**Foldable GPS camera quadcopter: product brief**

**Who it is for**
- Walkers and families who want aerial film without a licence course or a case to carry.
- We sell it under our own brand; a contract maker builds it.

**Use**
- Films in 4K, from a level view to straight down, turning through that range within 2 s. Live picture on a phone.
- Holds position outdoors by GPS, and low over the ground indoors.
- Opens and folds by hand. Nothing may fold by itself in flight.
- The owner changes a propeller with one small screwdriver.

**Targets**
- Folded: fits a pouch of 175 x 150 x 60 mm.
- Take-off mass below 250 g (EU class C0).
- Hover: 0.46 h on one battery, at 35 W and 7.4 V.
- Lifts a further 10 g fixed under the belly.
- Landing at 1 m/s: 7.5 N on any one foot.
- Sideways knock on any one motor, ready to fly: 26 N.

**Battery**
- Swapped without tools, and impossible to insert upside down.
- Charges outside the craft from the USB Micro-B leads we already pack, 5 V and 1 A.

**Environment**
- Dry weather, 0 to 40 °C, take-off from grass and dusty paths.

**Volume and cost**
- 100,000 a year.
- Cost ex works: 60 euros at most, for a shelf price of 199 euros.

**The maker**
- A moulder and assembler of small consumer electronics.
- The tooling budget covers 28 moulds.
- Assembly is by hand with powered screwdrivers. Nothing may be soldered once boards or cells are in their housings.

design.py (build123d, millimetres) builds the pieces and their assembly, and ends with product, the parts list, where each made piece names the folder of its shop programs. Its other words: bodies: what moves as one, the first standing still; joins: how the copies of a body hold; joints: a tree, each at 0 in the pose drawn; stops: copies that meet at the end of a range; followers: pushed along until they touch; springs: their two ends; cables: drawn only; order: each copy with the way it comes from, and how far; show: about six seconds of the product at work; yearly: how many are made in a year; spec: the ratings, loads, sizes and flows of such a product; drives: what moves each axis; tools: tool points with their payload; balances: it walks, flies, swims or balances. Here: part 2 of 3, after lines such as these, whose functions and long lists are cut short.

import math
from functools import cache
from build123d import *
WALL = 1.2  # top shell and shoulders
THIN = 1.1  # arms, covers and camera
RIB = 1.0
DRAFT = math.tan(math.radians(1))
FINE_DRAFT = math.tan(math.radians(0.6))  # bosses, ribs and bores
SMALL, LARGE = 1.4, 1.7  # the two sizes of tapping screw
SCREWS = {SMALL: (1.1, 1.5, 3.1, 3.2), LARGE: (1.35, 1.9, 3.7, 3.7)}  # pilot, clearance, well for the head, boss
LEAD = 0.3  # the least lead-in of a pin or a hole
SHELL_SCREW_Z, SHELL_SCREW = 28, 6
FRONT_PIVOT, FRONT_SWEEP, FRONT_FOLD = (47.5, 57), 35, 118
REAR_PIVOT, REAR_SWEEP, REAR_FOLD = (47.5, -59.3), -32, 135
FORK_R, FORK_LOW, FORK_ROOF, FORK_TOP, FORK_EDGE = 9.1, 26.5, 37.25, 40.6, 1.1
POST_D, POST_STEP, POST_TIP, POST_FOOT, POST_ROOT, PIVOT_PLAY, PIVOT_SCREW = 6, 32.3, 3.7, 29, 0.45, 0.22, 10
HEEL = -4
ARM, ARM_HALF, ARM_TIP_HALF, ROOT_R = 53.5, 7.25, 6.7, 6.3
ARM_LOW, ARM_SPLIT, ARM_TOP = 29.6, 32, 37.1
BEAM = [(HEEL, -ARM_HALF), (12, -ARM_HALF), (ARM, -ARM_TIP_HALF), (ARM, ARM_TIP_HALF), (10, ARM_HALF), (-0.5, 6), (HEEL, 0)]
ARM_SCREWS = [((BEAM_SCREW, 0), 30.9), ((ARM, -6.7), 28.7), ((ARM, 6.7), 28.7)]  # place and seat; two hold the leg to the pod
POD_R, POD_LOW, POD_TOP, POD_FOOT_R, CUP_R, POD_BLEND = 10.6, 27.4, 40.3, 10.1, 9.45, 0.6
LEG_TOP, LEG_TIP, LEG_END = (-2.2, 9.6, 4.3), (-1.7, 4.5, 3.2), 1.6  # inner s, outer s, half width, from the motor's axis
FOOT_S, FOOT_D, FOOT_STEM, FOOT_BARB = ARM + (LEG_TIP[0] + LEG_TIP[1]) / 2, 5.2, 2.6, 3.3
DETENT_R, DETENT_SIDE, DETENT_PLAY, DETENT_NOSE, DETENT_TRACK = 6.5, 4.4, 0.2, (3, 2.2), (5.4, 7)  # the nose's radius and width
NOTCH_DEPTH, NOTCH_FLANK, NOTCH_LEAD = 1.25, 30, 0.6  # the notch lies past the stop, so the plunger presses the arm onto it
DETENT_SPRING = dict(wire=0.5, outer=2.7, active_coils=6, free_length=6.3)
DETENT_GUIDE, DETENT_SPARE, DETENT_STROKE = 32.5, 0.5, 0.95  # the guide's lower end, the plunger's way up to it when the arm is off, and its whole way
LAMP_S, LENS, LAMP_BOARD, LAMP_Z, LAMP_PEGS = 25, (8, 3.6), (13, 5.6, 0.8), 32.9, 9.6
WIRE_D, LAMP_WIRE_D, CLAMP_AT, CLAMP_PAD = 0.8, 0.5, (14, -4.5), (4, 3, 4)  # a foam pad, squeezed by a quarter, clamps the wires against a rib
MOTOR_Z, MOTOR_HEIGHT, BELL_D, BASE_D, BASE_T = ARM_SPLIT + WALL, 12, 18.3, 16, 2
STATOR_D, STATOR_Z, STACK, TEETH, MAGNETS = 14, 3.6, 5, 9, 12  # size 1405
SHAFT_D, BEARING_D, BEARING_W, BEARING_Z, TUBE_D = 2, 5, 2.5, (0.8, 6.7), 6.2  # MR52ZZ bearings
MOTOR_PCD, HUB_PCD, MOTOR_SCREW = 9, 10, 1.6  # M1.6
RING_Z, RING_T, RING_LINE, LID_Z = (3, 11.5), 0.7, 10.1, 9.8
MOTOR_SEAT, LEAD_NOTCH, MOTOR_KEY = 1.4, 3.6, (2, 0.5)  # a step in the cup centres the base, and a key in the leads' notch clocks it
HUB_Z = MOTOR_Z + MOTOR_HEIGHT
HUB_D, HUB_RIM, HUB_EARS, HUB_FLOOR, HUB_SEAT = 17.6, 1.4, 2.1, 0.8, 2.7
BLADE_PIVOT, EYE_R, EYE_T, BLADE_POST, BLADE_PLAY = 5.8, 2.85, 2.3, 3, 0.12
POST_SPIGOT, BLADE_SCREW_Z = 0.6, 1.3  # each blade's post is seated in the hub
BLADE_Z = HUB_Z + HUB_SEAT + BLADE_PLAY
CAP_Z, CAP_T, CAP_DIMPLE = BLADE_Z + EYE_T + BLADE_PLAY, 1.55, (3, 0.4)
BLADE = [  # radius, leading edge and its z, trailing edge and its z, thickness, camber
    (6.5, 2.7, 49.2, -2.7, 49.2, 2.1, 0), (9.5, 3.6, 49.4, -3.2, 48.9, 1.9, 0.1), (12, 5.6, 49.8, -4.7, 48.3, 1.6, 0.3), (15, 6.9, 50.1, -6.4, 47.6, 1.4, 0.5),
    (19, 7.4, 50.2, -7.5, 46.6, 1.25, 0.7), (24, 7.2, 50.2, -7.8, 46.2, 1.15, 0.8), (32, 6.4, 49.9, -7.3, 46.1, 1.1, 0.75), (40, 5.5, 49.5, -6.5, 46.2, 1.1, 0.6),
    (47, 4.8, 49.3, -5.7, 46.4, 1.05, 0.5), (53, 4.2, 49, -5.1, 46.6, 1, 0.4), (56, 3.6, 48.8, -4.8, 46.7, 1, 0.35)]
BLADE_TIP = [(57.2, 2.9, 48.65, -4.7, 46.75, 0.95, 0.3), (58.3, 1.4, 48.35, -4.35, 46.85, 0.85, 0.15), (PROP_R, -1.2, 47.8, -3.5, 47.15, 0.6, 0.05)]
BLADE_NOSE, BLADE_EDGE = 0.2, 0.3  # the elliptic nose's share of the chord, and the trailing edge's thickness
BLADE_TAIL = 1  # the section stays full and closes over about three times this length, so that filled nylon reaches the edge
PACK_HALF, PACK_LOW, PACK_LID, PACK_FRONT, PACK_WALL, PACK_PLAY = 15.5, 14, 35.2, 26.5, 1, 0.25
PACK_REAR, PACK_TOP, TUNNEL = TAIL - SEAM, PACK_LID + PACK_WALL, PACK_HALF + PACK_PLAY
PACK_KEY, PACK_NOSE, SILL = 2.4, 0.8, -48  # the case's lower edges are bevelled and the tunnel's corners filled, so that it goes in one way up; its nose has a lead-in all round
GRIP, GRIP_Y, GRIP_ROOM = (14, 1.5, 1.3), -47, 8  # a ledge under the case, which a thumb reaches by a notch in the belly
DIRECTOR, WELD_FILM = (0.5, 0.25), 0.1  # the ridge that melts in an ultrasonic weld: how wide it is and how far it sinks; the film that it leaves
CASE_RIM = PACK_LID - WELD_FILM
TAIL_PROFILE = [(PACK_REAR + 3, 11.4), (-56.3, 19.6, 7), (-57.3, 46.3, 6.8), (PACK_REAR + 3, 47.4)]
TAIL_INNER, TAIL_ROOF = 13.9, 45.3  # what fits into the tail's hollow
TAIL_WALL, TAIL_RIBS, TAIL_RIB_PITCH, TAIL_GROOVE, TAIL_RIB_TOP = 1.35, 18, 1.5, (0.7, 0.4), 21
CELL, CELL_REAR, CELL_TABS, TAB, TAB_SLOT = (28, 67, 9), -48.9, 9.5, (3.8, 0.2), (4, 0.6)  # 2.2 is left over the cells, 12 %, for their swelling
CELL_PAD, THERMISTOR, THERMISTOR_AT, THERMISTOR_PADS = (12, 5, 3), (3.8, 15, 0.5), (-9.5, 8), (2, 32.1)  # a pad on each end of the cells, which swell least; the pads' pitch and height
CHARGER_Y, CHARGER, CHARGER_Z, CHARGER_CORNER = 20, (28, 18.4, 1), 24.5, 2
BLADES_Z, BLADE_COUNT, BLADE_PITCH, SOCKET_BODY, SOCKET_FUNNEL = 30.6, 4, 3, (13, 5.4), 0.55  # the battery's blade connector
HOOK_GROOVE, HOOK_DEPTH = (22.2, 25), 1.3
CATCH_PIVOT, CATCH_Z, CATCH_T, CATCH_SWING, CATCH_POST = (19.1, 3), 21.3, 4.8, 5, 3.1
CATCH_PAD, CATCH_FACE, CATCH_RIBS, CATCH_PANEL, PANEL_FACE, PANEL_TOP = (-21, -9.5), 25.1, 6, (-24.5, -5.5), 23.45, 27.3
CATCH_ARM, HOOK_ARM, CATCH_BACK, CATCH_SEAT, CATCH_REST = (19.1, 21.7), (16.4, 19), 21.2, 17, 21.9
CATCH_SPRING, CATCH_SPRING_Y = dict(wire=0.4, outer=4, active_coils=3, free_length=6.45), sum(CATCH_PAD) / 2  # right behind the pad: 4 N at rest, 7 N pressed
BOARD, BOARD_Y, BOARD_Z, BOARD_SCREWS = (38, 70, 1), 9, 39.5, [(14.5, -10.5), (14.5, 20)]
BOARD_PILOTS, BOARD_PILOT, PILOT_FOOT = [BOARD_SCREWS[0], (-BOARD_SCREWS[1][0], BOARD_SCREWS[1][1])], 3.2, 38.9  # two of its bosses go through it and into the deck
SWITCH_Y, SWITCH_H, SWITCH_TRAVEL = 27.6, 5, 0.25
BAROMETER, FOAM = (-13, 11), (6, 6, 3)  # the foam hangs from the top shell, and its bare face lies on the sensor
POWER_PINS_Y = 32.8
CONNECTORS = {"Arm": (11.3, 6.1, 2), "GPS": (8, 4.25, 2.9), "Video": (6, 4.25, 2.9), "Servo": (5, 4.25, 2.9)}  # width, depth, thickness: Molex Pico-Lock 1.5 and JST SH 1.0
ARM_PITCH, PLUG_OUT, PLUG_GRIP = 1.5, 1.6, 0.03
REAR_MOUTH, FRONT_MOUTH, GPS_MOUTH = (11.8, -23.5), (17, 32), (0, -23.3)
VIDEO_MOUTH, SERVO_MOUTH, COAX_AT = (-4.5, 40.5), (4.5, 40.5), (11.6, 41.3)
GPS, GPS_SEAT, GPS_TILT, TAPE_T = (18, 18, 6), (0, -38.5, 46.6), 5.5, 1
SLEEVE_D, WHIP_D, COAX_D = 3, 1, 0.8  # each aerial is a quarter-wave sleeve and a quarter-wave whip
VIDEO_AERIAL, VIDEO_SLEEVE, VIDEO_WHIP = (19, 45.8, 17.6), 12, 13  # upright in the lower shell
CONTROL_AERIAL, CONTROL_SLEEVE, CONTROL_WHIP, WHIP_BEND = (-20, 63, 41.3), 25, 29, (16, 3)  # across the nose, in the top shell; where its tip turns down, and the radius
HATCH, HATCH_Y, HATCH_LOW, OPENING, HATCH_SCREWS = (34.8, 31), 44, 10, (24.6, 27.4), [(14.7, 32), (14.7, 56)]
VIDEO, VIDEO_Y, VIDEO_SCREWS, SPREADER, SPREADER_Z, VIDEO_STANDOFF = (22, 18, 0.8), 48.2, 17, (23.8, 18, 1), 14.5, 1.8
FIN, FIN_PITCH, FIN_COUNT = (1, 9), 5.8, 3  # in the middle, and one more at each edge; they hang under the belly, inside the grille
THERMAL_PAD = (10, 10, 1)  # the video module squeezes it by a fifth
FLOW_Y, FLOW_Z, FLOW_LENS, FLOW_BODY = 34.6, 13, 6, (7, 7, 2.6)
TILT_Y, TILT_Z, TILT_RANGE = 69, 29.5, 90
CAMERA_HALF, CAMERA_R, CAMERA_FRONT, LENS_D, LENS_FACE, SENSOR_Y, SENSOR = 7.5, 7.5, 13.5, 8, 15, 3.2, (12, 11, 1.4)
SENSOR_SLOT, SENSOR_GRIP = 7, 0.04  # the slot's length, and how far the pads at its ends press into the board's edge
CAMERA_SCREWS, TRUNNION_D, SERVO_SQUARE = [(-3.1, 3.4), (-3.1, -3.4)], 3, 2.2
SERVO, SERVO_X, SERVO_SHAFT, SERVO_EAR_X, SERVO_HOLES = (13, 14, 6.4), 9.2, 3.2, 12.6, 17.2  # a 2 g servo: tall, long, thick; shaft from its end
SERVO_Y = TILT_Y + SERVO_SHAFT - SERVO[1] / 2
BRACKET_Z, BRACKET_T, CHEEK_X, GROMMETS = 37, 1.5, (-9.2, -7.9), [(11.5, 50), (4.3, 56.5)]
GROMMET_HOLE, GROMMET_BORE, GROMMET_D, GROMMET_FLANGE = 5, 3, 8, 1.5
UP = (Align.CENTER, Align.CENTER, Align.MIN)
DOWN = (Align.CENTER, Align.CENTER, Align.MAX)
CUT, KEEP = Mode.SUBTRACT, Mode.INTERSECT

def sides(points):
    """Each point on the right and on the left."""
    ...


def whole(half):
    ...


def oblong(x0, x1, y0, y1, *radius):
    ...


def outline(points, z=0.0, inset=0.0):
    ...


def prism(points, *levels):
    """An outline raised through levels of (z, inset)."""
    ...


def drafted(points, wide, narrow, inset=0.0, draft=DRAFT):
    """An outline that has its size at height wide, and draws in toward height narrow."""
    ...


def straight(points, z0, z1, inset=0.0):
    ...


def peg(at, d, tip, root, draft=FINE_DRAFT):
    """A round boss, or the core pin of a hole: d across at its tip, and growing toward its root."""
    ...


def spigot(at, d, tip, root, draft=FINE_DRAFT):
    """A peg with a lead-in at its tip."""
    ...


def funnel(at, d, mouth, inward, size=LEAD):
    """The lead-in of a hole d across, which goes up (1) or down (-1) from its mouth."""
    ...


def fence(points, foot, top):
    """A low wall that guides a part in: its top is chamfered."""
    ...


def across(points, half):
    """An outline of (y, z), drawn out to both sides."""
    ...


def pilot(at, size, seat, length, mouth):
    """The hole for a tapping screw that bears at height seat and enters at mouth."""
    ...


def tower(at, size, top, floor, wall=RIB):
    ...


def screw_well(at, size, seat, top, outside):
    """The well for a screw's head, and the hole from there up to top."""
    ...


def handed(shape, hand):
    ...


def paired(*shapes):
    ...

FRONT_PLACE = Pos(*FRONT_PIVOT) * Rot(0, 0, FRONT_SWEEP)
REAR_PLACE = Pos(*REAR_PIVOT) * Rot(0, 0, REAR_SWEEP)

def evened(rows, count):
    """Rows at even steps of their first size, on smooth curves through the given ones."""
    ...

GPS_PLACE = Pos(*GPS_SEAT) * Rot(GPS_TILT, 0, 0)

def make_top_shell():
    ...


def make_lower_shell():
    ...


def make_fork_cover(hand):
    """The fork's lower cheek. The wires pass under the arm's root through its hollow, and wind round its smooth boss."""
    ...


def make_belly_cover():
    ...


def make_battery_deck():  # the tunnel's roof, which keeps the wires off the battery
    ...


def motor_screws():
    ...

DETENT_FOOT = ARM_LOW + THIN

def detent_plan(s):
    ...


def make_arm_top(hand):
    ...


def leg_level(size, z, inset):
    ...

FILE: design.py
def arm_bottom_body(wall):
    """The lower half of an arm with the pod's foot and the leg; with wall, the room inside."""
    top, pod_low = ARM_SPLIT + wall, POD_LOW + wall
    with BuildPart() as body:
        add(drafted(BEAM, top, ARM_LOW + wall, wall))
        add(peg((0, 0), 2 * (ROOT_R - wall - 0.05), ARM_LOW + wall, top, DRAFT))
        add(peg((ARM, 0), 2 * (POD_FOOT_R - wall), pod_low, top, (POD_R - POD_FOOT_R) / (ARM_SPLIT - POD_LOW)))
        add(Solid.make_loft([leg_level(LEG_TOP, pod_low + 0.5, wall), leg_level(LEG_TIP, LEG_END + wall, wall)], ruled=True))
    return body.part


def make_arm_bottom(hand):
    with BuildPart() as arm:
        add(arm_bottom_body(0))
        chamfer(arm.faces().sort_by(Axis.Z)[0].edges(), 0.5)
        add(arm_bottom_body(THIN), mode=CUT)
        add([tower(at, SMALL, seat + RIB + 0.7, seat - 0.6) for at, seat in ARM_SCREWS])
        add([screw_well(at, SMALL, seat, seat + RIB + 0.1, seat - 2.3) + peg(at, SCREWS[SMALL][3] + 0.12, seat + RIB, seat + 2 * RIB, 0) for at, seat in ARM_SCREWS], mode=CUT)
        side, heel = THIN + LEAD + 0.05 - ARM_HALF, HEEL + THIN + LEAD + 0.05  # the wires leave beside the cover's boss, by a window with eased edges
        add(prism([(heel, -1), (heel, side, 0.8), (4.2, side, 0.8), (4.2, -3.2, 0.8), (1.5, -1)], (ARM_LOW - 0.01, -LEAD), (ARM_LOW + LEAD, 0), (DETENT_FOOT - LEAD, 0), (DETENT_FOOT + 0.01, -LEAD)), mode=CUT)
        add([peg((0, 0), SCREWS[LARGE][2] + 2 * RIB + 0.6, DETENT_FOOT + 0.1, ARM_LOW - 1, 0), funnel((0, 0), SCREWS[LARGE][2] + 2 * RIB + 0.6, ARM_LOW, 1)], mode=CUT)
        add(prism(oblong(LAMP_S - LENS[0] / 2, LAMP_S + LENS[0] / 2, -LENS[1] / 2, LENS[1] / 2, 1), (ARM_LOW - 0.1, -0.1), (DETENT_FOOT - LEAD, -0.1), (DETENT_FOOT + 0.01, -0.1 - LEAD)), mode=CUT)
        add(peg((FOOT_S, 0), FOOT_STEM, LEG_END + THIN + 0.1, LEG_END - 1, 0), mode=CUT)
    return handed(arm.part, hand)


def make_foot():
    with BuildPart() as foot:
        with BuildSketch(Plane.XZ):
            top = LEG_END + THIN
            Polygon((0, 0), (FOOT_D / 2 - 0.6, 0), (FOOT_D / 2, 0.6), (FOOT_D / 2 + 0.05, LEG_END), (FOOT_STEM / 2, LEG_END), (FOOT_STEM / 2, top),
                    (FOOT_BARB / 2, top + 0.1), (FOOT_BARB / 2, top + 0.4), (FOOT_STEM / 2 - 0.3, top + 1.6), (0, top + 1.6), align=None)
        revolve(axis=Axis.Z)
    return foot.part


def make_lamp_lens():
    height = LAMP_Z - ARM_LOW
    with BuildPart() as lens:
        with BuildSketch():
            RectangleRounded(*LENS, 1)
        extrude(amount=THIN)
        chamfer(lens.faces().sort_by(Axis.Z)[0].edges(), LEAD)
        with BuildSketch(Plane.XY.offset(THIN)):
            RectangleRounded(*LAMP_BOARD[:2], 1)
        extrude(amount=height - THIN)
        with Locations((0, 0, THIN + RIB)):
            Box(7, LAMP_BOARD[1], 2, align=UP, mode=CUT)
        add([spigot((x, 0), 1.2, height + LAMP_BOARD[2] + LEAD, height - 0.1, 0) for x in (-LAMP_PEGS / 2, LAMP_PEGS / 2)])
    return lens.part


def make_lamp_board():
    with BuildPart() as board:
        with BuildSketch():
            RectangleRounded(*LAMP_BOARD[:2], 1)
            with GridLocations(LAMP_PEGS, 1, 2, 1):
                Circle(0.65, mode=CUT)
        extrude(amount=LAMP_BOARD[2])
    return board.part


def make_spring(sizes, length):
    with BuildPart() as spring:
        with BuildSketch():
            Circle(sizes["outer"] / 2)
            Circle(sizes["outer"] / 2 - sizes["wire"], mode=CUT)
        extrude(amount=length)
    return spring.part


FLANK = math.radians(NOTCH_FLANK)
DETENT_TIP = FORK_ROOF + NOTCH_DEPTH - DETENT_NOSE[0] * (1 / math.cos(FLANK) - 1) - NOTCH_LEAD * math.tan(FLANK)
DETENT_TOP = DETENT_TIP - 0.95  # of the plunger's body
DETENT_LENGTH = round(DETENT_TOP - 0.8 - DETENT_FOOT, 2)
CATCH_SPRING_LENGTH = CATCH_BACK - CATCH_SEAT


def detent_bore():
    return peg((0, 0), DETENT_SPRING["outer"] + 0.1, DETENT_FOOT + DETENT_LENGTH, DETENT_FOOT)


def make_detent_plunger():
    """It goes in from below, and its foot keeps it in the arm. Its round nose bears along a line, and runs in plastic grease."""
    (radius, width), collar = DETENT_NOSE, DETENT_GUIDE - DETENT_SPARE
    with BuildPart() as plunger:
        add(drafted(detent_plan(0), collar, DETENT_TOP, 0, FINE_DRAFT))
        add(straight(oblong(-DETENT_SIDE / 2, DETENT_SIDE / 2, -DETENT_SIDE / 2 - 0.7, DETENT_SIDE / 2 + 0.7, 0.5), collar - 0.8, collar))
        with BuildSketch(Plane.YZ):
            with Locations((0, DETENT_TIP - radius)):
                Circle(radius)
            with Locations((0, DETENT_TOP)):
                Rectangle(DETENT_SIDE - 0.2, radius, align=(Align.CENTER, Align.MIN), mode=KEEP)
        extrude(amount=width / 2, both=True)
        add([detent_bore(), funnel((0, 0), DETENT_SPRING["outer"] + 0.2, collar - 0.8, 1)], mode=CUT)
    return plunger.part


# ======================================================================= propellers
def make_hub():
    with BuildPart() as hub:
        with BuildSketch():
            Circle(HUB_D / 2)
            Circle(HUB_D / 2 - RIB, mode=CUT)
            Rectangle(HUB_D - RIB, 2 * EYE_R - 0.4)
            Rectangle(2.4, HUB_D - RIB)
        extrude(amount=HUB_RIM)
        with BuildSketch():
            with GridLocations(1, HUB_PCD, 1, 2):
                Circle(3)
        extrude(amount=HUB_EARS)
        with BuildSketch():
            with GridLocations(2 * BLADE_PIVOT, 1, 2, 1):
                Circle(EYE_R)
        extrude(amount=HUB_SEAT)
        add(peg((0, 0), 4, CAP_Z - HUB_Z, 0))  # the pillar that carries the cap, with its pilot
        add(spigot((0, 0), 1.4, CAP_Z + CAP_T - 0.1 - HUB_Z, 1, 0))
        add([peg((0, 0), SHAFT_D + 0.05, 2, -1, 0), funnel((0, 0), SHAFT_D + 0.05, 0, 1)], mode=CUT)
        for y in (-HUB_PCD / 2, HUB_PCD / 2):
            add(peg((0, y), 3.5, HUB_FLOOR, 4, 0) + peg((0, y), MOTOR_SCREW + 0.2, -1, 1, 0), mode=CUT)
        add([screw_well((x, 0), SMALL, BLADE_SCREW_Z, 4, -1) + peg((x, 0), BLADE_POST + 0.1, HUB_SEAT - POST_SPIGOT, 4, 0) for x in (-BLADE_PIVOT, BLADE_PIVOT)], mode=CUT)
        add([funnel((x, 0), BLADE_POST + 0.1, HUB_SEAT, -1, LEAD / 2) for x in (-BLADE_PIVOT, BLADE_PIVOT)], mode=CUT)
    return hub.part


def make_hub_cap():
    post = EYE_T + 2 * BLADE_PLAY + POST_SPIGOT
    with BuildPart() as cap:
        with BuildSketch():
            SlotCenterToCenter(2 * BLADE_PIVOT, 2 * EYE_R)
        extrude(amount=CAP_T)
        fillet(cap.faces().sort_by(Axis.Z)[-1].edges(), 0.5)
        add([spigot((x, 0), BLADE_POST, -post, 0.1, 0) for x in (-BLADE_PIVOT, BLADE_PIVOT)])
        with Locations(*[(x, 0, CAP_T) for x in (-BLADE_PIVOT, BLADE_PIVOT)]):  # the notches in its long sides
            with Locations(*[Rot(0, 0, a) * Pos(0, EYE_R) for a in (0, 180)]):
                Box(1, 1.2, 0.6, align=DOWN, mode=CUT)
        Cylinder(0.75, CAP_T, align=UP, mode=CUT)
        add([funnel((0, 0), 1.5, 0, 1), peg((0, 0), CAP_DIMPLE[0] - 0.4, CAP_T - CAP_DIMPLE[1], CAP_T + 0.1, 0.5)], mode=CUT)
        seat = HUB_Z + BLADE_SCREW_Z - CAP_Z
        add([pilot((x, 0), SMALL, seat, 4, -post) for x in (-BLADE_PIVOT, BLADE_PIVOT)], mode=CUT)
    return cap.part


def blade_point(row, u, side):
    """A point of the aerofoil at one radius, at share u of its chord from the nose: on its upper face (1), its lower (-1) or its camber line (0)."""
    r, lead, lead_z, trail, trail_z, thick, camber = row
    edge = max(BLADE_EDGE, thick - 1.1)  # the root is blunt
    within = min(max(u, 0), 1)
    nose = math.sqrt(1 - (1 - min(within / BLADE_NOSE, 1)) ** 2)
    depth = side * (thick * nose - (thick - edge) * within ** ((lead - trail) / BLADE_TAIL))
    return Vector(r - BLADE_PIVOT, lead + (trail - lead) * u, lead_z + (trail_z - lead_z) * u + camber * 4 * u * (1 - u) + depth / 2 - BLADE_Z)


def make_blade(hand):
    """Hand 1 turns anticlockwise from above. The origin is under the middle of its eye."""
    sections, shares = [], (0, 0.02, 0.08, 0.2, 0.37, 0.55, 0.71, 0.83, 0.93, 1)
    for row in evened(BLADE, 18) + BLADE_TIP:
        points = [blade_point(row, u, -1) for u in shares[:0:-1]] + [blade_point(row, u, 1) for u in shares]
        sections.append(Wire([Edge.make_spline(points, parameters=list(range(len(points)))), Edge.make_line(points[-1], points[0])]))
    with BuildPart() as blade:
        add(Solid.make_loft(sections))
        Cylinder(EYE_R, EYE_T, align=UP)
        Cylinder(BLADE_POST / 2 + 0.1, 3 * EYE_T, mode=CUT)
        add(funnel((0, 0), BLADE_POST + 0.2, EYE_T, -1), mode=CUT)
    return handed(blade.part, hand)


# ======================================================================= the motor, bought as a unit
def make_motor_base():
    with BuildPart() as base:
        Cylinder(BASE_D / 2, BASE_T, align=UP)
        Cylinder(TUBE_D / 2, BEARING_Z[1] + BEARING_W, align=UP)
        Cylinder(BEARING_D / 2 - 0.5, 20, mode=CUT)
        with Locations((0, 0, BEARING_Z[0] + BEARING_W)):
            Cylinder(BEARING_D / 2, 5, align=DOWN, mode=CUT)
        with Locations((0, 0, BEARING_Z[1])):
            Cylinder(BEARING_D / 2, 5, align=UP, mode=CUT)
        with PolarLocations(MOTOR_PCD / 2, 4, 45):
            Cylinder(MOTOR_SCREW / 2, BASE_T, align=UP, mode=CUT)
        with Locations((-BASE_D / 2, 0, 0.5)):  # the leads' way out
            Box(8, LEAD_NOTCH, BASE_T, align=UP, mode=CUT)
            Box(2 * MOTOR_KEY[0] + 0.2, LEAD_NOTCH, BASE_T, mode=CUT)
    return base.part


def make_motor_stator():
    with BuildPart() as stator:
        with BuildSketch(Plane.XY.offset(STATOR_Z)):
            Circle(STATOR_D / 2)
            Circle(STATOR_D / 2 - 0.55, mode=CUT)
            with PolarLocations(STATOR_D / 2, TEETH, 180 / TEETH):
                Rectangle(2, 1.1, mode=CUT)
            Circle(TUBE_D / 2 + 0.7)
            with PolarLocations(5.1, TEETH):
                Rectangle(3.1, 1.1)
            Circle(TUBE_D / 2, mode=CUT)
        extrude(amount=STACK)
    return stator.part


def make_motor_winding():
    with BuildPart() as winding:
        with Locations((0, 0, STATOR_Z + STACK / 2)), PolarLocations(5.05, TEETH):
            Box(2.3, 2.6, STACK + 1.6)
        fillet(winding.edges().filter_by(lambda e: abs(e.length - 2.3) < 0.01), 0.9)
        with Locations((0, 0, STATOR_Z + STACK / 2)), PolarLocations(5.05, TEETH):
            Box(2.4, 1.1, STACK, mode=CUT)
        with Locations((0, 0, STATOR_Z - 0.7)):  # the wires from coil to coil
            Torus(4.6, 0.3)
    return winding.part


def make_motor_bearing():
    with BuildPart() as bearing:
        Cylinder(BEARING_D / 2, BEARING_W, align=UP)
        with BuildSketch(Plane.XY, Plane.XY.offset(BEARING_W)):
            Circle(BEARING_D / 2 - 0.4)
            Circle(SHAFT_D / 2 + 0.4, mode=CUT)
        extrude(amount=0.15, both=True, mode=CUT)
        Cylinder(SHAFT_D / 2 + 0.01, 2 * BEARING_W, mode=CUT)
    return bearing.part


def make_motor_bell():
    with BuildPart() as bell:
        with Locations((0, 0, MOTOR_HEIGHT)):
            Cylinder(BELL_D / 2, MOTOR_HEIGHT - RING_Z[1], align=DOWN)
            chamfer(bell.faces().sort_by(Axis.Z)[-1].edges(), 0.35)
            Cylinder(BELL_D / 2 - RING_T, MOTOR_HEIGHT - LID_Z, align=DOWN)
        with Locations((0, 0, LID_Z)):
            Cylinder(SHAFT_D / 2 + 0.35, LID_Z - BEARING_Z[1] - BEARING_W - 0.05, align=DOWN)
        Cylinder(SHAFT_D / 2, 30, mode=CUT)
        with PolarLocations(5.8, 4, 45):
            Cylinder(1.9, 30, mode=CUT)
        with GridLocations(1, HUB_PCD, 1, 2):
            Cylinder(MOTOR_SCREW / 2, 30, mode=CUT)
    return bell.part


def make_motor_ring():
    with BuildPart() as ring:
        with BuildSketch(Plane.XY.offset(RING_Z[0])):
            Circle(BELL_D / 2)
            Circle(BELL_D / 2 - RING_T, mode=CUT)
        extrude(amount=RING_Z[1] - RING_Z[0])
        with Locations((0, 0, RING_LINE)):  # a turned line
            Torus(BELL_D / 2 + 0.1, 0.25, mode=CUT)
    return ring.part


def make_motor_magnets():
    outer = BELL_D / 2 - RING_T
    with BuildPart() as magnets:
        with BuildSketch(Plane.XY.offset(STATOR_Z - 0.25)):
            Circle(outer)
            Circle(STATOR_D / 2 + 0.25, mode=CUT)
            with PolarLocations(outer - 1.15, MAGNETS):
                Rectangle(2, 0.7, mode=CUT)
        extrude(amount=STACK + 0.5)
    return magnets.part


CLIP_Z, CLIP_T, CLIP_GROOVE = 0.3, 0.4, 1.5


def make_motor_shaft():
    with BuildPart() as shaft:
        with Locations((0, 0, -0.3)):
            Cylinder(SHAFT_D / 2, MOTOR_HEIGHT + 1.8, align=UP)
        chamfer(shaft.edges().filter_by(GeomType.CIRCLE), 0.2)
        with BuildSketch(Plane.XY.offset(CLIP_Z)):
            Circle(SHAFT_D)
            Circle(CLIP_GROOVE / 2, mode=CUT)
        extrude(amount=CLIP_T + 0.05, mode=CUT)
    return shaft.part


def make_motor_clip():
    with BuildPart() as clip:
        with BuildSketch(Plane.XY.offset(CLIP_Z)):
            Circle(1.7)
            Circle(CLIP_GROOVE / 2, mode=CUT)
            with Locations((1.5, 0)):
                Rectangle(3, 1.25, mode=CUT)
        extrude(amount=CLIP_T)
    return clip.part


# ======================================================================= battery
def case_body(wall):
    near, far = HOOK_GROOVE
    half = [(PACK_HALF, PACK_REAR), (PACK_HALF, near), (PACK_HALF - HOOK_DEPTH, near), (PACK_HALF - HOOK_DEPTH, far), (PACK_HALF, far), (PACK_HALF, PACK_FRONT - PACK_NOSE), (PACK_HALF - PACK_NOSE, PACK_FRONT)]
    if wall:
        half = [*half[:3], (PACK_HALF - HOOK_DEPTH, PACK_FRONT)]
    body = drafted(whole(half), CASE_RIM + wall, PACK_LOW + wall, wall, 0.9 * FINE_DRAFT)
    bevels = [((side * (PACK_HALF - PACK_KEY), 0, PACK_LOW), (-side, 0, 1)) for side in (1, -1)] + [((0, PACK_FRONT - PACK_NOSE - 0.2, PACK_LOW), (0, -1, 1))]
    for origin, inward in bevels:
        body = body.split(Plane(origin, z_dir=inward).offset(wall))
    return body


def socket_notch():
    return drafted(oblong(-SOCKET_BODY[0] / 2, SOCKET_BODY[0] / 2, PACK_FRONT - 2, PACK_FRONT + 1), PACK_LID + 1, BLADES_Z - SOCKET_BODY[1] / 2 - 0.1, -0.2, FINE_DRAFT)


def make_battery_case():
    face = CHARGER_Y + CHARGER[2]
    with BuildPart() as case:
        add(case_body(0))
        add(case_body(PACK_WALL), mode=CUT)
        add(paired(drafted(oblong(12.6, PACK_HALF - 0.5, CHARGER_Y - 1.2, CHARGER_Y - 0.1), PACK_LOW + 0.5, PACK_LID - 1.5, -0.08, 0.9 * FINE_DRAFT) & case_body(PACK_WALL / 2)))  # behind the charging board
        add(paired(drafted(oblong(TAIL_INNER - RIB, TAIL_INNER, PACK_REAR - 1, PACK_REAR + 0.6), CASE_RIM, 19, 0, FINE_DRAFT)))  # they locate the tail for welding
        add(straight(oblong(-GRIP[0] / 2, GRIP[0] / 2, GRIP_Y, GRIP_Y + GRIP[1], 0.5), PACK_LOW - GRIP[2], PACK_LOW + 0.1))
        add(socket_notch(), mode=CUT)
        add(straight(oblong(-4.3, 4.3, face - 0.4, face + 3.2), PACK_LOW - 1, PACK_LOW + PACK_WALL + 0.1), mode=CUT)  # for a USB Micro-B plug
    return case.part


def director(start, end, way, film=WELD_FILM):
    """An energy director from start to end, standing the way given. It is drawn as moulded, and reaches into the case as far as it melts."""
    wide, high, run = DIRECTOR[0], DIRECTOR[1] + film, Vector(end) - Vector(start)
    return Plane(start, x_dir=way, z_dir=run) * straight([(0, -wide / 2), (high, 0), (0, wide / 2)], 0, run.length)


def make_battery_lid():
    inner, (near, _) = PACK_HALF - PACK_WALL - 0.08, HOOK_GROOVE
    with BuildPart() as lid:
        add(straight(whole([(PACK_HALF, PACK_REAR), (PACK_HALF, PACK_FRONT - PACK_NOSE), (PACK_HALF - PACK_NOSE, PACK_FRONT)]), PACK_LID, PACK_TOP))
        add(across([(PACK_FRONT - 2 * PACK_NOSE, PACK_TOP + 0.1), (PACK_FRONT + 0.2, PACK_TOP - PACK_NOSE + 0.1), (PACK_FRONT + 0.2, PACK_TOP + 0.1)], PACK_HALF + 1), mode=CUT)
        add(drafted(oblong(-TAIL_INNER, TAIL_INNER, PACK_REAR - WALL + 0.05, PACK_REAR + 0.05), PACK_LID, TAIL_ROOF, 0, FINE_DRAFT))  # it shuts the tail's hollow
        add(paired(fence(oblong(inner - 0.9, inner, CELL_REAR + 1, CHARGER_Y - 2), PACK_LID, PACK_LID - 0.8)))  # tongues that locate it for welding
        add(paired(straight(oblong(4, 4 + RIB, CHARGER_Y - 0.5, CHARGER_Y + CHARGER[2] + 0.5), CHARGER_Z + CHARGER[1] / 2 + 0.1, PACK_LID)))  # these hold the charging board down
        add(straight(oblong(-SOCKET_BODY[0] / 2 - 0.1, SOCKET_BODY[0] / 2 + 0.1, PACK_FRONT - PACK_WALL, PACK_FRONT), BLADES_Z + SOCKET_BODY[1] / 2 + 0.1, PACK_LID))  # and this shuts the notch over the socket
        x, rear, front = PACK_HALF - PACK_WALL / 2, PACK_REAR + PACK_WALL / 2, PACK_FRONT - PACK_WALL / 2
        runs = [((x, rear + 0.6), (x, near - 0.2)), ((0, rear), (x, rear)), ((SOCKET_BODY[0] / 2 + 0.5, front), (x - PACK_NOSE, front))]
        add(paired(*[director((*start, PACK_LID), (*end, PACK_LID), (0, 0, -1)) for start, end in runs]))
    return lid.part


def tail_body(wall):
    plan = whole([(PACK_HALF, PACK_REAR + wall), (PACK_HALF - 0.5, -56), (PACK_HALF - 2.3, -58.4)])
    return Plane.YZ * straight(TAIL_PROFILE, -20, 20, wall) & straight([(x - math.copysign(wall, x), y) for x, y in plan], 5, 55)


def make_battery_tail():
    with BuildPart() as tail:
        add(tail_body(0))
        skin = Plane.YZ * straight(TAIL_PROFILE, -21, 21, TAIL_GROOVE[1])
        grooves = [straight(oblong(x - TAIL_GROOVE[0] / 2, x + TAIL_GROOVE[0] / 2, -60, PACK_REAR - 0.8), 10, TAIL_RIB_TOP) - skin for x in ((k - (TAIL_RIBS - 1) / 2) * TAIL_RIB_PITCH for k in range(TAIL_RIBS))]
        add(grooves, mode=CUT)
        add(tail_body(TAIL_WALL), mode=CUT)
        x, y, low = PACK_HALF - TAIL_WALL / 2, PACK_HALF - PACK_KEY, PACK_LOW + PACK_WALL  # the weld; the case's draft leaves a thicker film at the bottom
        add([*paired(director((x, PACK_REAR, low + PACK_KEY), (x, PACK_REAR, PACK_LID - 5), (0, 1, 0))), director((-y, PACK_REAR, low), (y, PACK_REAR, low), (0, 1, 0), 2 * WELD_FILM)])
    return tail.part


def make_cell():
    with BuildPart() as cell:
        Box(*CELL, align=UP)
        fillet(cell.edges().filter_by(Axis.Y), 2.5)
        with Locations((0, CELL[1] / 2, (CELL[2] - TAB_SLOT[1] + TAB[1]) / 2)), GridLocations(2 * CELL_TABS, 1, 2, 1):  # its tabs lie in the charging board's slots
            Box(TAB[0] - TAB_SLOT[1], CHARGER_Y + CHARGER[2] + 0.5 - CELL_REAR - CELL[1], TAB[1], align=(Align.CENTER, Align.MIN, Align.CENTER))
    return cell.part


def make_pad(length, width, thickness):
    with BuildPart() as pad:
        with BuildSketch():
            RectangleRounded(length, width, 1)
        extrude(amount=thickness)
    return pad.part


def tab_slots():
    """On the charging board: the upper cell's first tab, the lower cell's, then their second ones."""
    return [(x, PACK_LOW + PACK_WALL + (k + 0.5) * CELL[2] - CHARGER_Z) for x in (-CELL_TABS, CELL_TABS) for k in (1, 0)]


def make_charging_board():
    with BuildPart() as board:
        with BuildSketch():
            RectangleRounded(*CHARGER[:2], CHARGER_CORNER)
            with Locations(*tab_slots()):
                SlotOverall(*TAB_SLOT, mode=CUT)
        extrude(amount=CHARGER[2])
    return board.part


def blade_row():
    return [(k - (BLADE_COUNT - 1) / 2) * BLADE_PITCH for k in range(BLADE_COUNT)]


def make_battery_socket():
    face = CHARGER_Y + CHARGER[2]
    with BuildPart() as socket:
        with Locations((0, face, BLADES_Z)):
            Box(SOCKET_BODY[0], PACK_FRONT - face, SOCKET_BODY[1], align=(Align.CENTER, Align.MIN, Align.CENTER))
        with Locations(*[(x, PACK_FRONT, BLADES_Z) for x in blade_row()]):
            Box(0.7, 10, 3.4, mode=CUT)
        add([Plane.XZ * prism(oblong(x - 0.35, x + 0.35, BLADES_Z - 1.7, BLADES_Z + 1.7), (-PACK_FRONT, -SOCKET_FUNNEL), (1 - PACK_FRONT, 0)) for x in blade_row()], mode=CUT)
    return socket.part


def make_battery_plug():
    with BuildPart() as plug:
        with BuildSketch(Plane.YZ):
            rear, low = PACK_FRONT + 0.2, BLADES_Z - SOCKET_BODY[1] / 2
            Polygon((rear, low), (rear + 3, low), (POWER_PINS_Y + 1.7, BOARD_Z - 3), (POWER_PINS_Y + 1.7, BOARD_Z), (rear, BOARD_Z), align=None)
        extrude(amount=SOCKET_BODY[0] / 2, both=True)
        add([Plane.XZ * prism(oblong(x - 0.3, x + 0.3, BLADES_Z - 1.5, BLADES_Z + 1.5), (-rear, 0), (4.1 - rear, 0), (4.7 - rear, 0.2)) for x in blade_row()])
    return plug.part

def make_battery_catch():
    """A rocker: the ribbed pad behind its pivot lifts the hook ahead of it out of the battery's groove. Turned over, it serves the other side."""
    (px, py), half = CATCH_PIVOT, CATCH_T / 2
    hook, tip, (rear, front) = HOOK_GROOVE[1] - 0.15, PACK_HALF - HOOK_DEPTH + 0.2, CATCH_PAD
    lever = [(CATCH_ARM[1], py - 1), (CATCH_ARM[1], front), (CATCH_FACE, front), (CATCH_FACE, rear + 0.3), (CATCH_REST, rear), (CATCH_REST, rear - 1.8),  # its tail rests inside the flank
             (CATCH_REST - 1.7, rear - 1.8), (CATCH_REST - 1.7, rear + 0.7), (CATCH_BACK, rear + 1.5), (CATCH_BACK, front - 1.9), (CATCH_ARM[0], front), (CATCH_ARM[0], py - 7), (px - 1.8, py - 1)]
    pawl = [(HOOK_ARM[0] + 0.3, py + 1), (HOOK_ARM[0], hook - 3.6), (PACK_HALF + 0.1, hook - 2.5), (tip, hook - 0.8), (tip, hook), (HOOK_ARM[1], hook), (HOOK_ARM[1], py + 8), (px + 1.8, py + 1)]
    with BuildPart() as catch:
        add([prism([(x - px, y - py) for x, y in shape], (-half, 0.04), (0, 0), (half, 0.04)) for shape in (lever, pawl)])
        add([peg((0, 0), 5.3, z, 0) for z in (-half, half)])
        add([peg((0, 0), CATCH_POST + 0.25, 0, z) + funnel((0, 0), CATCH_POST + 0.3, z, -z / half) for z in (-half, half)], mode=CUT)
        pitch = (CATCH_PAD[1] - CATCH_PAD[0]) / CATCH_RIBS
        with Locations((CATCH_FACE - px, sum(CATCH_PAD) / 2 - py)), GridLocations(1, pitch, 1, CATCH_RIBS - 1):
            Box(0.9, 0.8, CATCH_T, mode=CUT)
        add(Plane.YZ * spigot((CATCH_SPRING_Y - py, 0), CATCH_SPRING["outer"] - 2 * CATCH_SPRING["wire"] - 0.3, CATCH_BACK - px - 1.2, CATCH_BACK - px + 0.5, 0))
    return catch.part


# ======================================================================= camera
CAMERA = [(-CAMERA_R, -CAMERA_R, CAMERA_R - 0.3), (CAMERA_FRONT, -CAMERA_R + 0.5, 3), (CAMERA_FRONT, CAMERA_R - 0.5, 3), (-CAMERA_R, CAMERA_R, CAMERA_R - 0.3)]
SQUARE = oblong(-SERVO_SQUARE / 2, SERVO_SQUARE / 2, -SERVO_SQUARE / 2, SERVO_SQUARE / 2)


def camera_body(wall):
    """Half the housing, built with z outward along the tilt axis and x toward the lens."""
    return prism(CAMERA, (-wall, wall), (CAMERA_HALF - 0.6 - wall / 2, wall + 0.12), (CAMERA_HALF - wall, wall / 2 + 0.72))


def camera_notches():
    return [Solid.make_cylinder(LENS_D / 2 + 0.1, 4, Plane((CAMERA_FRONT - 2, 0, 0), z_dir=(1, 0, 0))), straight(oblong(-CAMERA_R - 1, -CAMERA_R + 1.6, -0.5, 0.5), -1, 3)]


def make_camera_half(servo_side):
    roof = CAMERA_HALF - THIN / 2
    with BuildPart() as half:
        add(camera_body(0))
        add(camera_body(THIN), mode=CUT)
        for x in (SENSOR_Y - WALL - 0.05, SENSOR_Y + SENSOR[2] + 0.05):  # the slot for the sensor's board
            add(straight(oblong(x, x + WALL, -SENSOR_SLOT / 2, SENSOR_SLOT / 2), SENSOR[0] / 2 - 1.4, roof))
        for y in (-SENSOR_SLOT / 2, SENSOR_SLOT / 2 - RIB):  # the screws clamp the board between these pads, which hold the horizon level
            add(straight(oblong(SENSOR_Y - WALL / 2, SENSOR_Y + SENSOR[2] + WALL / 2, y, y + RIB), SENSOR[0] / 2 - SENSOR_GRIP, roof))
        if servo_side:
            add([peg(at, SCREWS[SMALL][3], 0, roof) for at in CAMERA_SCREWS])
            add([Rot(0, 0, math.degrees(math.atan2(y, x))) * drafted(oblong(math.hypot(x, y), CAMERA_R, -1.5, 1.5), roof, 0, -0.06, FINE_DRAFT) & camera_body(THIN / 2) for x, y in CAMERA_SCREWS])
            add([pilot(at, SMALL, -WALL, 5, 0) for at in CAMERA_SCREWS], mode=CUT)
            add(peg((0, 0), 5, SERVO_X - 0.5, roof))
            add(prism(SQUARE, (CAMERA_HALF - THIN - 0.1, -0.02), (SERVO_X - 0.5 - LEAD, -0.02), (SERVO_X - 0.49, -0.02 - LEAD)), mode=CUT)
        else:
            add([tower(at, SMALL, 0, roof) & camera_body(THIN / 2) for at in CAMERA_SCREWS])
            add([screw_well(at, SMALL, WALL, WALL + 0.2, CAMERA_HALF + 1) + peg(at, SCREWS[SMALL][1], -1, 2, 0) for at in CAMERA_SCREWS], mode=CUT)
            add([spigot((0, 0), TRUNNION_D, -CHEEK_X[0] - 0.1, roof, 0), peg((0, 0), TRUNNION_D + 1.2, -CHEEK_X[1] - 0.15, roof, 0)])
        add(camera_notches(), mode=CUT)
    return half.part


def make_camera_module():
    with BuildPart() as module:
        with BuildSketch(Plane.XZ.offset(-SENSOR_Y)):
            RectangleRounded(*SENSOR[:2], 1)
        extrude(amount=-SENSOR[2])
        with BuildSketch(Plane.XZ.offset(-SENSOR_Y)):
            Rectangle(8.6, 8.6)
        extrude(amount=-5.5)
        with BuildSketch(Plane.XZ.offset(-SENSOR_Y)):
            Circle(LENS_D / 2)
        extrude(amount=SENSOR_Y - LENS_FACE)
        with Locations(Plane.XZ.offset(-LENS_FACE)):
            Cone(3.3, 2.2, 0.8, align=UP, mode=CUT)
        with Locations((0, LENS_FACE - 4.2, 0)):
            Sphere(3.9)
    return module.part


def servo_screws():
    return [SERVO_Y - SERVO_HOLES / 2, SERVO_Y + SERVO_HOLES / 2]


def make_servo_case():
    with BuildPart() as servo:
        with BuildSketch(Plane.YZ.offset(SERVO_X)):
            with Locations((SERVO_Y, TILT_Z)):
                RectangleRounded(*SERVO[1:], 1.2)
        extrude(amount=SERVO[0])
        with BuildSketch(Plane.YZ.offset(SERVO_EAR_X)):
            with Locations((SERVO_Y, TILT_Z)):
                RectangleRounded(SERVO_HOLES + 3, 4.4, 1)
                with GridLocations(SERVO_HOLES, 1, 2, 1):
                    Circle(SCREWS[SMALL][1] / 2, mode=CUT)
        extrude(amount=1)
        with Locations((SERVO_X, TILT_Y, TILT_Z)):
            Cylinder(1.65, 6, rotation=(0, 90, 0), mode=CUT)
    return servo.part


def make_servo_output():
    with BuildPart() as output:
        with BuildSketch(Plane.YZ.offset(SERVO_X - 0.4)):
            Circle(1.6)
        extrude(amount=3.3)
        add(Plane.YZ * prism(SQUARE, (SERVO_X - 0.4, 0), (SERVO_X - 3 + LEAD, 0), (SERVO_X - 3, LEAD)))
    return output.part


def bracket_holes():
    """The trunnion's bearing on the left, and the pilots for the servo's screws on the right."""
    return [Plane.YZ * peg((TILT_Y, TILT_Z), TRUNNION_D + 0.2, CHEEK_X[1] + 0.3, CHEEK_X[0] - 1, 0), *[Plane.YZ * peg((y, TILT_Z), SCREWS[SMALL][0], SERVO_X - 0.5, SERVO_EAR_X + 1, 0) for y in servo_screws()]]


def make_camera_bracket():
    rear, front = servo_screws()
    post = SERVO_X - 0.3
    plate = [(16, 45, 2), (16, 54, 2), (SERVO_EAR_X + 0.1, 56), (SERVO_EAR_X + 0.1, front + 1.7), (post - 0.1, front + 1.7), (post - 0.1, 61.5, 1),
             (CHEEK_X[1] + 0.1, 61.5, 1), (CHEEK_X[1] + 0.1, TILT_Y + 4), (-11.5, TILT_Y + 4), (-11.5, 57), (-16, 54, 2), (-16, 45, 2)]
    with BuildPart() as bracket:
        add(straight(plate, BRACKET_Z, BRACKET_Z + BRACKET_T))
        with BuildPart():  # the left cheek
            add(drafted(oblong(*CHEEK_X, 59, TILT_Y + 3.8), BRACKET_Z, TILT_Z - 3.8, -0.06, FINE_DRAFT))
            add(Plane.YZ * straight([(58, BRACKET_Z + 1), (58, BRACKET_Z - 1), (TILT_Y - 2, TILT_Z - 3.6, 3), (TILT_Y + 3.6, TILT_Z - 3.6, 2.5), (TILT_Y + 3.8, BRACKET_Z + 1)], -12, 0), mode=KEEP)
        add([drafted(oblong(post, SERVO_EAR_X, y - 1.5, y + 1.5), BRACKET_Z, TILT_Z - 2, -0.08, FINE_DRAFT) for y in (rear, front)])
        add(drafted(oblong(SERVO_EAR_X - 1.3, SERVO_EAR_X - 0.1, rear, front), BRACKET_Z, TILT_Z + SERVO[2] / 2 + 0.1, 0, FINE_DRAFT))
        add([peg(at, GROMMET_HOLE, BRACKET_Z + BRACKET_T + 1, BRACKET_Z - 1, 0) for at in sides(GROMMETS)], mode=CUT)
        add(bracket_holes(), mode=CUT)
    return bracket.part


def make_grommet():
    with BuildPart() as grommet:
        with Locations((0, 0, BRACKET_T + GROMMET_FLANGE / 2), (0, 0, -GROMMET_FLANGE / 2)):
            Cylinder(GROMMET_D / 2, GROMMET_FLANGE)
        fillet(grommet.edges(), 0.6)
        Cylinder(GROMMET_HOLE / 2, BRACKET_T, align=UP)
        Cylinder(GROMMET_BORE / 2, 10, mode=CUT)
    return grommet.part


# ======================================================================= electronics
def board_holes():
    return [(at, BOARD_PILOT + 0.1 if at in BOARD_PILOTS else 1.6) for at in sides(BOARD_SCREWS)]


def make_main_board():
    with BuildPart() as board:
        with BuildSketch():
            with Locations((0, BOARD_Y)):
                RectangleRounded(*BOARD[:2], 1)
            for at, d in board_holes():
                with Locations(at):
                    Circle(d / 2, mode=CUT)
        extrude(amount=BOARD[2])
    return board.part


def make_socket(kind):
    """Its mouth lies on z = 0 and opens toward +z; the rib at one side is the key."""
    width, depth, thick = CONNECTORS[kind]
    with BuildPart() as socket:
        Box(width, thick, depth, align=DOWN)
        Box(width - 1.6, thick - 0.8, depth - 1.5, align=DOWN, mode=CUT)
        with Locations((width / 2 - 1.1, thick / 2 - 0.55)):
            Box(0.6, 0.3, depth - 1.5, align=DOWN)
    return socket.part


def make_plug(kind):
    width, depth, thick = CONNECTORS[kind]
    with BuildPart() as plug:
        Box(width - 1.6 + PLUG_GRIP, thick - 0.8, depth - 1.6, align=DOWN)
        with Locations((width / 2 - 1.1, thick / 2 - 0.55)):
            Box(0.7, 0.4, depth, align=DOWN, mode=CUT)
        Box(width - 0.8, thick - 0.2, PLUG_OUT, align=UP)
    return plug.part


def make_coax_socket():  # U.FL
    with BuildPart() as socket:
        Box(2.8, 2.8, 0.35, align=DOWN)
        Cylinder(1, 1.25, align=DOWN)
    return socket.part


def make_coax_plug():  # U.FL
    with BuildPart() as plug:
        with Locations((0, 0, -0.45)):
            Cylinder(1.4, 1.9, align=DOWN)
        with Locations((-2, 0, -1.75)):
            Box(2.4, 1.2, 1.1)
        Cylinder(1, 1.3, align=DOWN, mode=CUT)
    return plug.part


def make_switch_body():
    with BuildPart() as body:
        Box(6, 6, 3.5, align=UP)
        with Locations((0, 0, 0.15)), GridLocations(7.4, 4.5, 2, 2):
            Box(1.6, 0.7, 0.3)
        with Locations((0, 0, SWITCH_H - 2.3 - SWITCH_TRAVEL)):
            Cylinder(1.85, 3, align=UP, mode=CUT)
    return body.part


def make_switch_button():
    with BuildPart() as button:
        with Locations((0, 0, SWITCH_H)):
            Cylinder(1.75, 2.3, align=DOWN)
        chamfer(button.faces().sort_by(Axis.Z)[-1].edges(), 0.15)
    return button.part


def make_gps_module():
    with BuildPart() as gps:
        with BuildSketch():
            RectangleRounded(*GPS[:2], 1.5)
        extrude(amount=-4.6)  # ceramic patch and board
        Box(14, 14, GPS[2], align=DOWN)  # the receiver's and compass's can
    return gps.part


def make_video_module():
    with BuildPart() as video:
        with BuildSketch():
            RectangleRounded(*VIDEO[:2], 1)
        extrude(amount=VIDEO[2])
        with GridLocations(VIDEO_SCREWS, 1, 2, 1):
            Cylinder(1.6, VIDEO_STANDOFF, align=DOWN)
            Cylinder(SCREWS[SMALL][1] / 2, 6, mode=CUT)
        Box(10, 10, 1, align=DOWN)  # processor
        with Locations((0, 0, VIDEO[2])):
            Box(9, 7, 1.6, align=UP)  # radio
            with Locations((0, 7)):
                Box(10, 3, 1.2, align=UP)  # the camera's flat socket
            with Locations((3.5, -7)):
                Box(7, 3, 1.2, align=UP)  # the flow camera's
            with Locations((VIDEO_MOUTH[0], -6.5)):
                Box(6, 2.9, 4.25, align=UP)  # supply and data
            with Locations((8.5, 5.5)):
                Cylinder(1.4, 2.3, align=UP)  # aerial
    return video.part


def spreader_section():
    """The extruded section, as (x, z) with the corners' radii: a base, and fins under it."""
    (thick, high), edge = FIN, (SPREADER[0] - FIN[0]) / 2
    points = []
    for x in (-edge, *[(k - (FIN_COUNT - 1) / 2) * FIN_PITCH for k in range(FIN_COUNT)], edge):
        points += [(x + side * thick / 2, z, 0.4) for side, z in ((-1, 0), (-1, -high), (1, -high), (1, 0))]
    return [*points[1:-1], (SPREADER[0] / 2, SPREADER[2], 0.4), (-SPREADER[0] / 2, SPREADER[2], 0.4)]


def make_heat_spreader():
    with BuildPart() as spreader:
        with BuildSketch(Plane.XZ):
            add(Face(outline(spreader_section())))
        extrude(amount=SPREADER[1] / 2, both=True)
        with GridLocations(VIDEO_SCREWS, 1, 2, 1):
            Cylinder(0.8, SPREADER[2], align=UP, mode=CUT)
    return spreader.part


def make_flow_camera():
    with BuildPart() as flow:
        Box(*FLOW_BODY, align=UP)
        add(spigot((0, 0), FLOW_LENS, HATCH_LOW + 0.3 - FLOW_Z, 0, 0))
        with Locations((0, 0, HATCH_LOW + 0.3 - FLOW_Z)):
            Cone(2.2, 1, 0.7, align=UP, mode=CUT)
    return flow.part


def make_aerial(sleeve, whip, bend=None):
    """The lead enters the sleeve at the origin; the whip is its bare core. bend: where the whip turns toward +x, and the radius."""
    with BuildPart() as aerial:
        Cylinder(SLEEVE_D / 2, sleeve, align=UP)
        chamfer(aerial.edges().filter_by(GeomType.CIRCLE), 0.4)
        with BuildLine(Plane.XZ) as path:
            if bend:
                run, radius = bend
                FilletPolyline((0, sleeve), (0, sleeve + run + radius), (whip - run - (math.pi / 2 - 1) * radius, sleeve + run + radius), radius=radius)
            else:
                Line((0, sleeve), (0, sleeve + whip))
        with BuildSketch(Plane.XY.offset(sleeve)):
            Circle(WHIP_D / 2)
        sweep(path=path.line)
    return aerial.part


def make_screw(d, length, head, height, point=True):
    """A pan head with a cross recess; the head bears on z = 0."""
    with BuildPart() as screw:
        with BuildSketch(Plane.XZ):
            tip = [(0.1 * d, -length), (d / 2, 0.8 * d - length)] if point else [(d / 2 - 0.2, -length), (d / 2, 0.2 - length)]
            crown = min(head / 2, d)
            Polygon((0, -length), *tip, (d / 2, 0), (head / 2, 0), (head / 2, height * (0.55 if head < 2.5 * d else 0.3)), (crown - 0.1, 0.75 * height), (0.7 * crown, height), (0, height), align=None)
        revolve(axis=Axis.Z)
        with Locations((0, 0, height)), PolarLocations(0, 2, angular_range=180):
            Box(d, 0.25 * d, 0.6 * height, align=DOWN, mode=CUT)
    return screw.part


# ======================================================================= where things stand
CORNERS = [  # name, the arm's place, hand, fold, the propeller's bearing
    ("front left", Pos(-FRONT_PIVOT[0], FRONT_PIVOT[1]) * Rot(0, 0, 180 - FRONT_SWEEP), 1, FRONT_FOLD, 57),
    ("rear right", REAR_PLACE, 1, REAR_FOLD, 49.5),
    ("front right", FRONT_PLACE, -1, FRONT_FOLD, 121.5),
    ("rear left", Pos(-REAR_PIVOT[0], REAR_PIVOT[1]) * Rot(0, 0, 180 - REAR_SWEEP), -1, REAR_FOLD, 121)]
ARMS = [corner[1] for corner in CORNERS]
MOTORS = [arm * Pos(ARM, 0, MOTOR_Z) for arm in ARMS]
ROTORS = [Pos(motor.position) * Rot(0, 0, corner[4]) for motor, corner in zip(MOTORS, CORNERS)]
BLADES = [rotor * Rot(0, 0, turn) * Pos(BLADE_PIVOT, 0, BLADE_Z - MOTOR_Z) for rotor in ROTORS for turn in (0, 180)]
FROM_BELOW = Rot(180, 0, 0)
TILT = Pos(0, TILT_Y, TILT_Z)
CAMERA_RIGHT, CAMERA_LEFT = [TILT * Plane((0, 0, 0), x_dir=(0, 1, 0), z_dir=(side, 0, 0)).location for side in (1, -1)]
CHARGER_PLACE = Plane((0, CHARGER_Y, CHARGER_Z), x_dir=(-1, 0, 0), z_dir=(0, 1, 0)).location
VIDEO_Z = SPREADER_Z + SPREADER[2] + VIDEO_STANDOFF
CELL_Y, CELL_Z = CELL_REAR + CELL[1] / 2, PACK_LOW + PACK_WALL
CELL_TOP, CATCH_MID = CELL_Z + 2 * CELL[2], CATCH_Z + CATCH_T / 2


def mouth(kind, at, way):
    """The place of a socket under the main board, and of its plug."""
    _, depth, thick = CONNECTORS[kind]
    if way[2]:
        return Plane((*at, BOARD_Z - depth), x_dir=(1, 0, 0), z_dir=way).location
    return Plane((*at, BOARD_Z - thick / 2), x_dir=(-way[1], way[0], 0), z_dir=way).location


ARM_MOUTHS = [mouth("Arm", (-FRONT_MOUTH[0], FRONT_MOUTH[1]), (-1, 0, 0)), mouth("Arm", REAR_MOUTH, (0, -1, 0)), mouth("Arm", FRONT_MOUTH, (1, 0, 0)), mouth("Arm", (-REAR_MOUTH[0], REAR_MOUTH[1]), (0, -1, 0))]
MOUTHS = {"GPS": mouth("GPS", GPS_MOUTH, (0, -1, 0)), "Video": mouth("Video", VIDEO_MOUTH, (0, 0, -1)), "Servo": mouth("Servo", SERVO_MOUTH, (0, 0, -1))}

if __name__ == "__main__":
    arm_top, arm_bottom, fork_cover, blade = make_arm_top(1), make_arm_bottom(1), make_fork_cover(1), make_blade(1)
    arm_top_b, arm_bottom_b, fork_cover_b, blade_b = make_arm_top(-1), make_arm_bottom(-1), make_fork_cover(-1), make_blade(-1)
    foot, lens, lamp, plunger, hub, hub_cap = make_foot(), make_lamp_lens(), make_lamp_board(), make_detent_plunger(), make_hub(), make_hub_cap()
    detent_spring, catch_spring, catch = make_spring(DETENT_SPRING, DETENT_LENGTH), make_spring(CATCH_SPRING, CATCH_SPRING_LENGTH), make_battery_catch()
    clamp_pad, cell_pad = make_pad(*CLAMP_PAD), make_pad(*CELL_PAD)
    base, stator, winding, bearing = make_motor_base(), make_motor_stator(), make_motor_winding(), make_motor_bearing()
    bell, ring, magnets, shaft, clip = make_motor_bell(), make_motor_ring(), make_motor_magnets(), make_motor_shaft(), make_motor_clip()
    arm_socket, arm_plug, grommet, cell = make_socket("Arm"), make_plug("Arm"), make_grommet(), make_cell()
    short_screw, mid_screw, long_screw = [make_screw(SMALL, length, 2.7, 1.16) for length in (4, 5, 6)]
    shell_screw, pivot_screw = [make_screw(LARGE, length, 3.2, 1.41) for length in (SHELL_SCREW, PIVOT_SCREW)]
    collar_screw, motor_screw = make_screw(SMALL, 5, 4.6, 1.1), make_screw(MOTOR_SCREW, 3, 3.2, 1.3, False)
    assembly = Compound(children=[
        Pos() * make_top_shell(),  # Top shell-1
        Pos() * make_lower_shell(),  # Lower shell-1
        Pos() * make_belly_cover(),  # Belly cover-1
        Pos() * make_battery_deck(),  # Battery deck-1
        *[arm * fork_cover for arm in ARMS[:2]],  # Fork cover A
        *[arm * fork_cover_b for arm in ARMS[2:]],  # Fork cover B
        *[arm * arm_top for arm in ARMS[:2]],  # Arm top A
        *[arm * arm_top_b for arm in ARMS[2:]],  # Arm top B
        *[arm * arm_bottom for arm in ARMS[:2]],  # Arm bottom A
        *[arm * arm_bottom_b for arm in ARMS[2:]],  # Arm bottom B
        *[arm * Pos(FOOT_S, 0) * foot for arm in ARMS],  # Foot
        *[arm * Pos(LAMP_S, 0, ARM_LOW) * lens for arm in ARMS],  # Lamp lens
        *[arm * Pos(LAMP_S, 0, LAMP_Z) * lamp for arm in ARMS[::2]],  # Green lamp board
        *[arm * Pos(LAMP_S, 0, LAMP_Z) * lamp for arm in ARMS[1::2]],  # Red lamp board
        *[arm * Pos(CLAMP_AT[0], hand * CLAMP_AT[1], ARM_LOW + THIN) * clamp_pad for _, arm, hand, *_ in CORNERS],  # Wire clamp pad
        *[arm * Pos(DETENT_R, 0, DETENT_FOOT) * detent_spring for arm in ARMS],  # Detent spring
        *[arm * Pos(DETENT_R, 0) * plunger for arm in ARMS],  # Detent plunger
        *[motor * base for motor in MOTORS],  # Motor base
        *[motor * stator for motor in MOTORS],  # Motor stator
        *[motor * winding for motor in MOTORS],  # Motor winding
        *[motor * Pos(0, 0, z) * bearing for motor in MOTORS for z in BEARING_Z],  # Motor bearing
        *[rotor * bell for rotor in ROTORS],  # Motor bell
        *[rotor * ring for rotor in ROTORS],  # Motor ring
        *[rotor * magnets for rotor in ROTORS],  # Motor magnets
        *[rotor * shaft for rotor in ROTORS],  # Motor shaft
        *[rotor * clip for rotor in ROTORS],  # Motor clip
        *[rotor * Pos(0, 0, MOTOR_HEIGHT) * hub for rotor in ROTORS],  # Hub
        *[rotor * Pos(0, 0, CAP_Z - MOTOR_Z) * hub_cap for rotor in ROTORS],  # Hub cap
        *[place * blade for place in BLADES[:4]],  # Blade A
        *[place * blade_b for place in BLADES[4:]],  # Blade B
        Pos() * make_battery_case(),  # Battery case-1
        Pos() * make_battery_lid(),  # Battery lid-1
        Pos() * make_battery_tail(),  # Battery tail-1
        *[Pos(0, CELL_Y, CELL_Z + k * CELL[2]) * cell for k in range(2)],  # Cell
        *[Pos(0, CELL_Y + end * (CELL[1] / 2 - CELL_PAD[1]), CELL_TOP) * cell_pad for end in (-1, 1)],  # Cell pad
        Pos(*THERMISTOR_AT, CELL_TOP) * make_pad(*THERMISTOR),  # Thermistor-1
        CHARGER_PLACE * make_charging_board(),  # Charging board-1
        Pos() * make_battery_socket(),  # Battery socket-1
        *[Pos(x, y, CATCH_MID) * Rot(0, 180 * (x < 0), 0) * catch for x, y in sides([CATCH_PIVOT])],  # Battery catch
        *[Pos(x, y, CATCH_MID) * Rot(0, math.copysign(90, x), 0) * catch_spring for x, y in sides([(CATCH_SEAT, CATCH_SPRING_Y)])],  # Catch spring
        Pos(0, 0, BOARD_Z) * make_main_board(),  # Main board-1
        Pos() * make_battery_plug(),  # Battery plug-1
        Pos(0, SWITCH_Y, BOARD_Z + BOARD[2]) * make_switch_body(),  # Power switch body-1
        Pos(0, SWITCH_Y, BOARD_Z + BOARD[2]) * make_switch_button(),  # Power switch button-1
        Pos(*BAROMETER, BOARD_Z + BOARD[2]) * make_pad(*FOAM),  # Barometer foam-1
        *[place * arm_socket for place in ARM_MOUTHS],  # Arm socket
        *[place * arm_plug for place in ARM_MOUTHS],  # Arm plug
        MOUTHS["GPS"] * make_socket("GPS"),  # GPS socket-1
        MOUTHS["GPS"] * make_plug("GPS"),  # GPS plug-1
        MOUTHS["Video"] * make_socket("Video"),  # Video socket-1
        MOUTHS["Video"] * make_plug("Video"),  # Video plug-1
        MOUTHS["Servo"] * make_socket("Servo"),  # Servo socket-1
        MOUTHS["Servo"] * make_plug("Servo"),  # Servo plug-1
        Pos(-COAX_AT[0], COAX_AT[1], BOARD_Z) * make_coax_socket(),  # Aerial socket-1
        Pos(-COAX_AT[0], COAX_AT[1], BOARD_Z) * make_coax_plug(),  # Aerial plug-1
        Pos(*VIDEO_AERIAL) * make_aerial(VIDEO_SLEEVE, VIDEO_WHIP),  # Video aerial-1
        Pos(*CONTROL_AERIAL) * Rot(0, 90, 0) * make_aerial(CONTROL_SLEEVE, CONTROL_WHIP, WHIP_BEND),  # Control aerial-1
        GPS_PLACE * Pos(0, 0, -TAPE_T) * make_pad(GPS[0] - 2, GPS[1] - 2, TAPE_T),  # GPS tape-1
        GPS_PLACE * Pos(0, 0, -TAPE_T) * make_gps_module(),  # GPS module-1
        Pos(0, VIDEO_Y, SPREADER_Z) * make_heat_spreader(),  # Heat spreader-1
        Pos(0, VIDEO_Y, SPREADER_Z + SPREADER[2]) * make_pad(*THERMAL_PAD),  # Thermal pad-1
        Pos(0, VIDEO_Y, VIDEO_Z) * make_video_module(),  # Video module-1
        Pos(0, FLOW_Y, FLOW_Z) * make_flow_camera(),  # Flow camera-1
        Pos() * make_camera_bracket(),  # Camera bracket-1
        *[Pos(*at, BRACKET_Z) * grommet for at in sides(GROMMETS)],  # Grommet
        CAMERA_RIGHT * make_camera_half(True),  # Right camera half-1
        CAMERA_LEFT * make_camera_half(False),  # Left camera half-1
        TILT * make_camera_module(),  # Camera module-1
        Pos() * make_servo_case(),  # Servo case-1
        TILT * make_servo_output(),  # Servo output-1
        *[arm * Pos(*at, ARM_SPLIT) * FROM_BELOW * motor_screw for arm in ARMS for at in motor_screws()],  # Motor screw
        *[rotor * Pos(0, y, MOTOR_HEIGHT + HUB_FLOOR) * motor_screw for rotor in ROTORS for y in (-HUB_PCD / 2, HUB_PCD / 2)],  # Hub screw
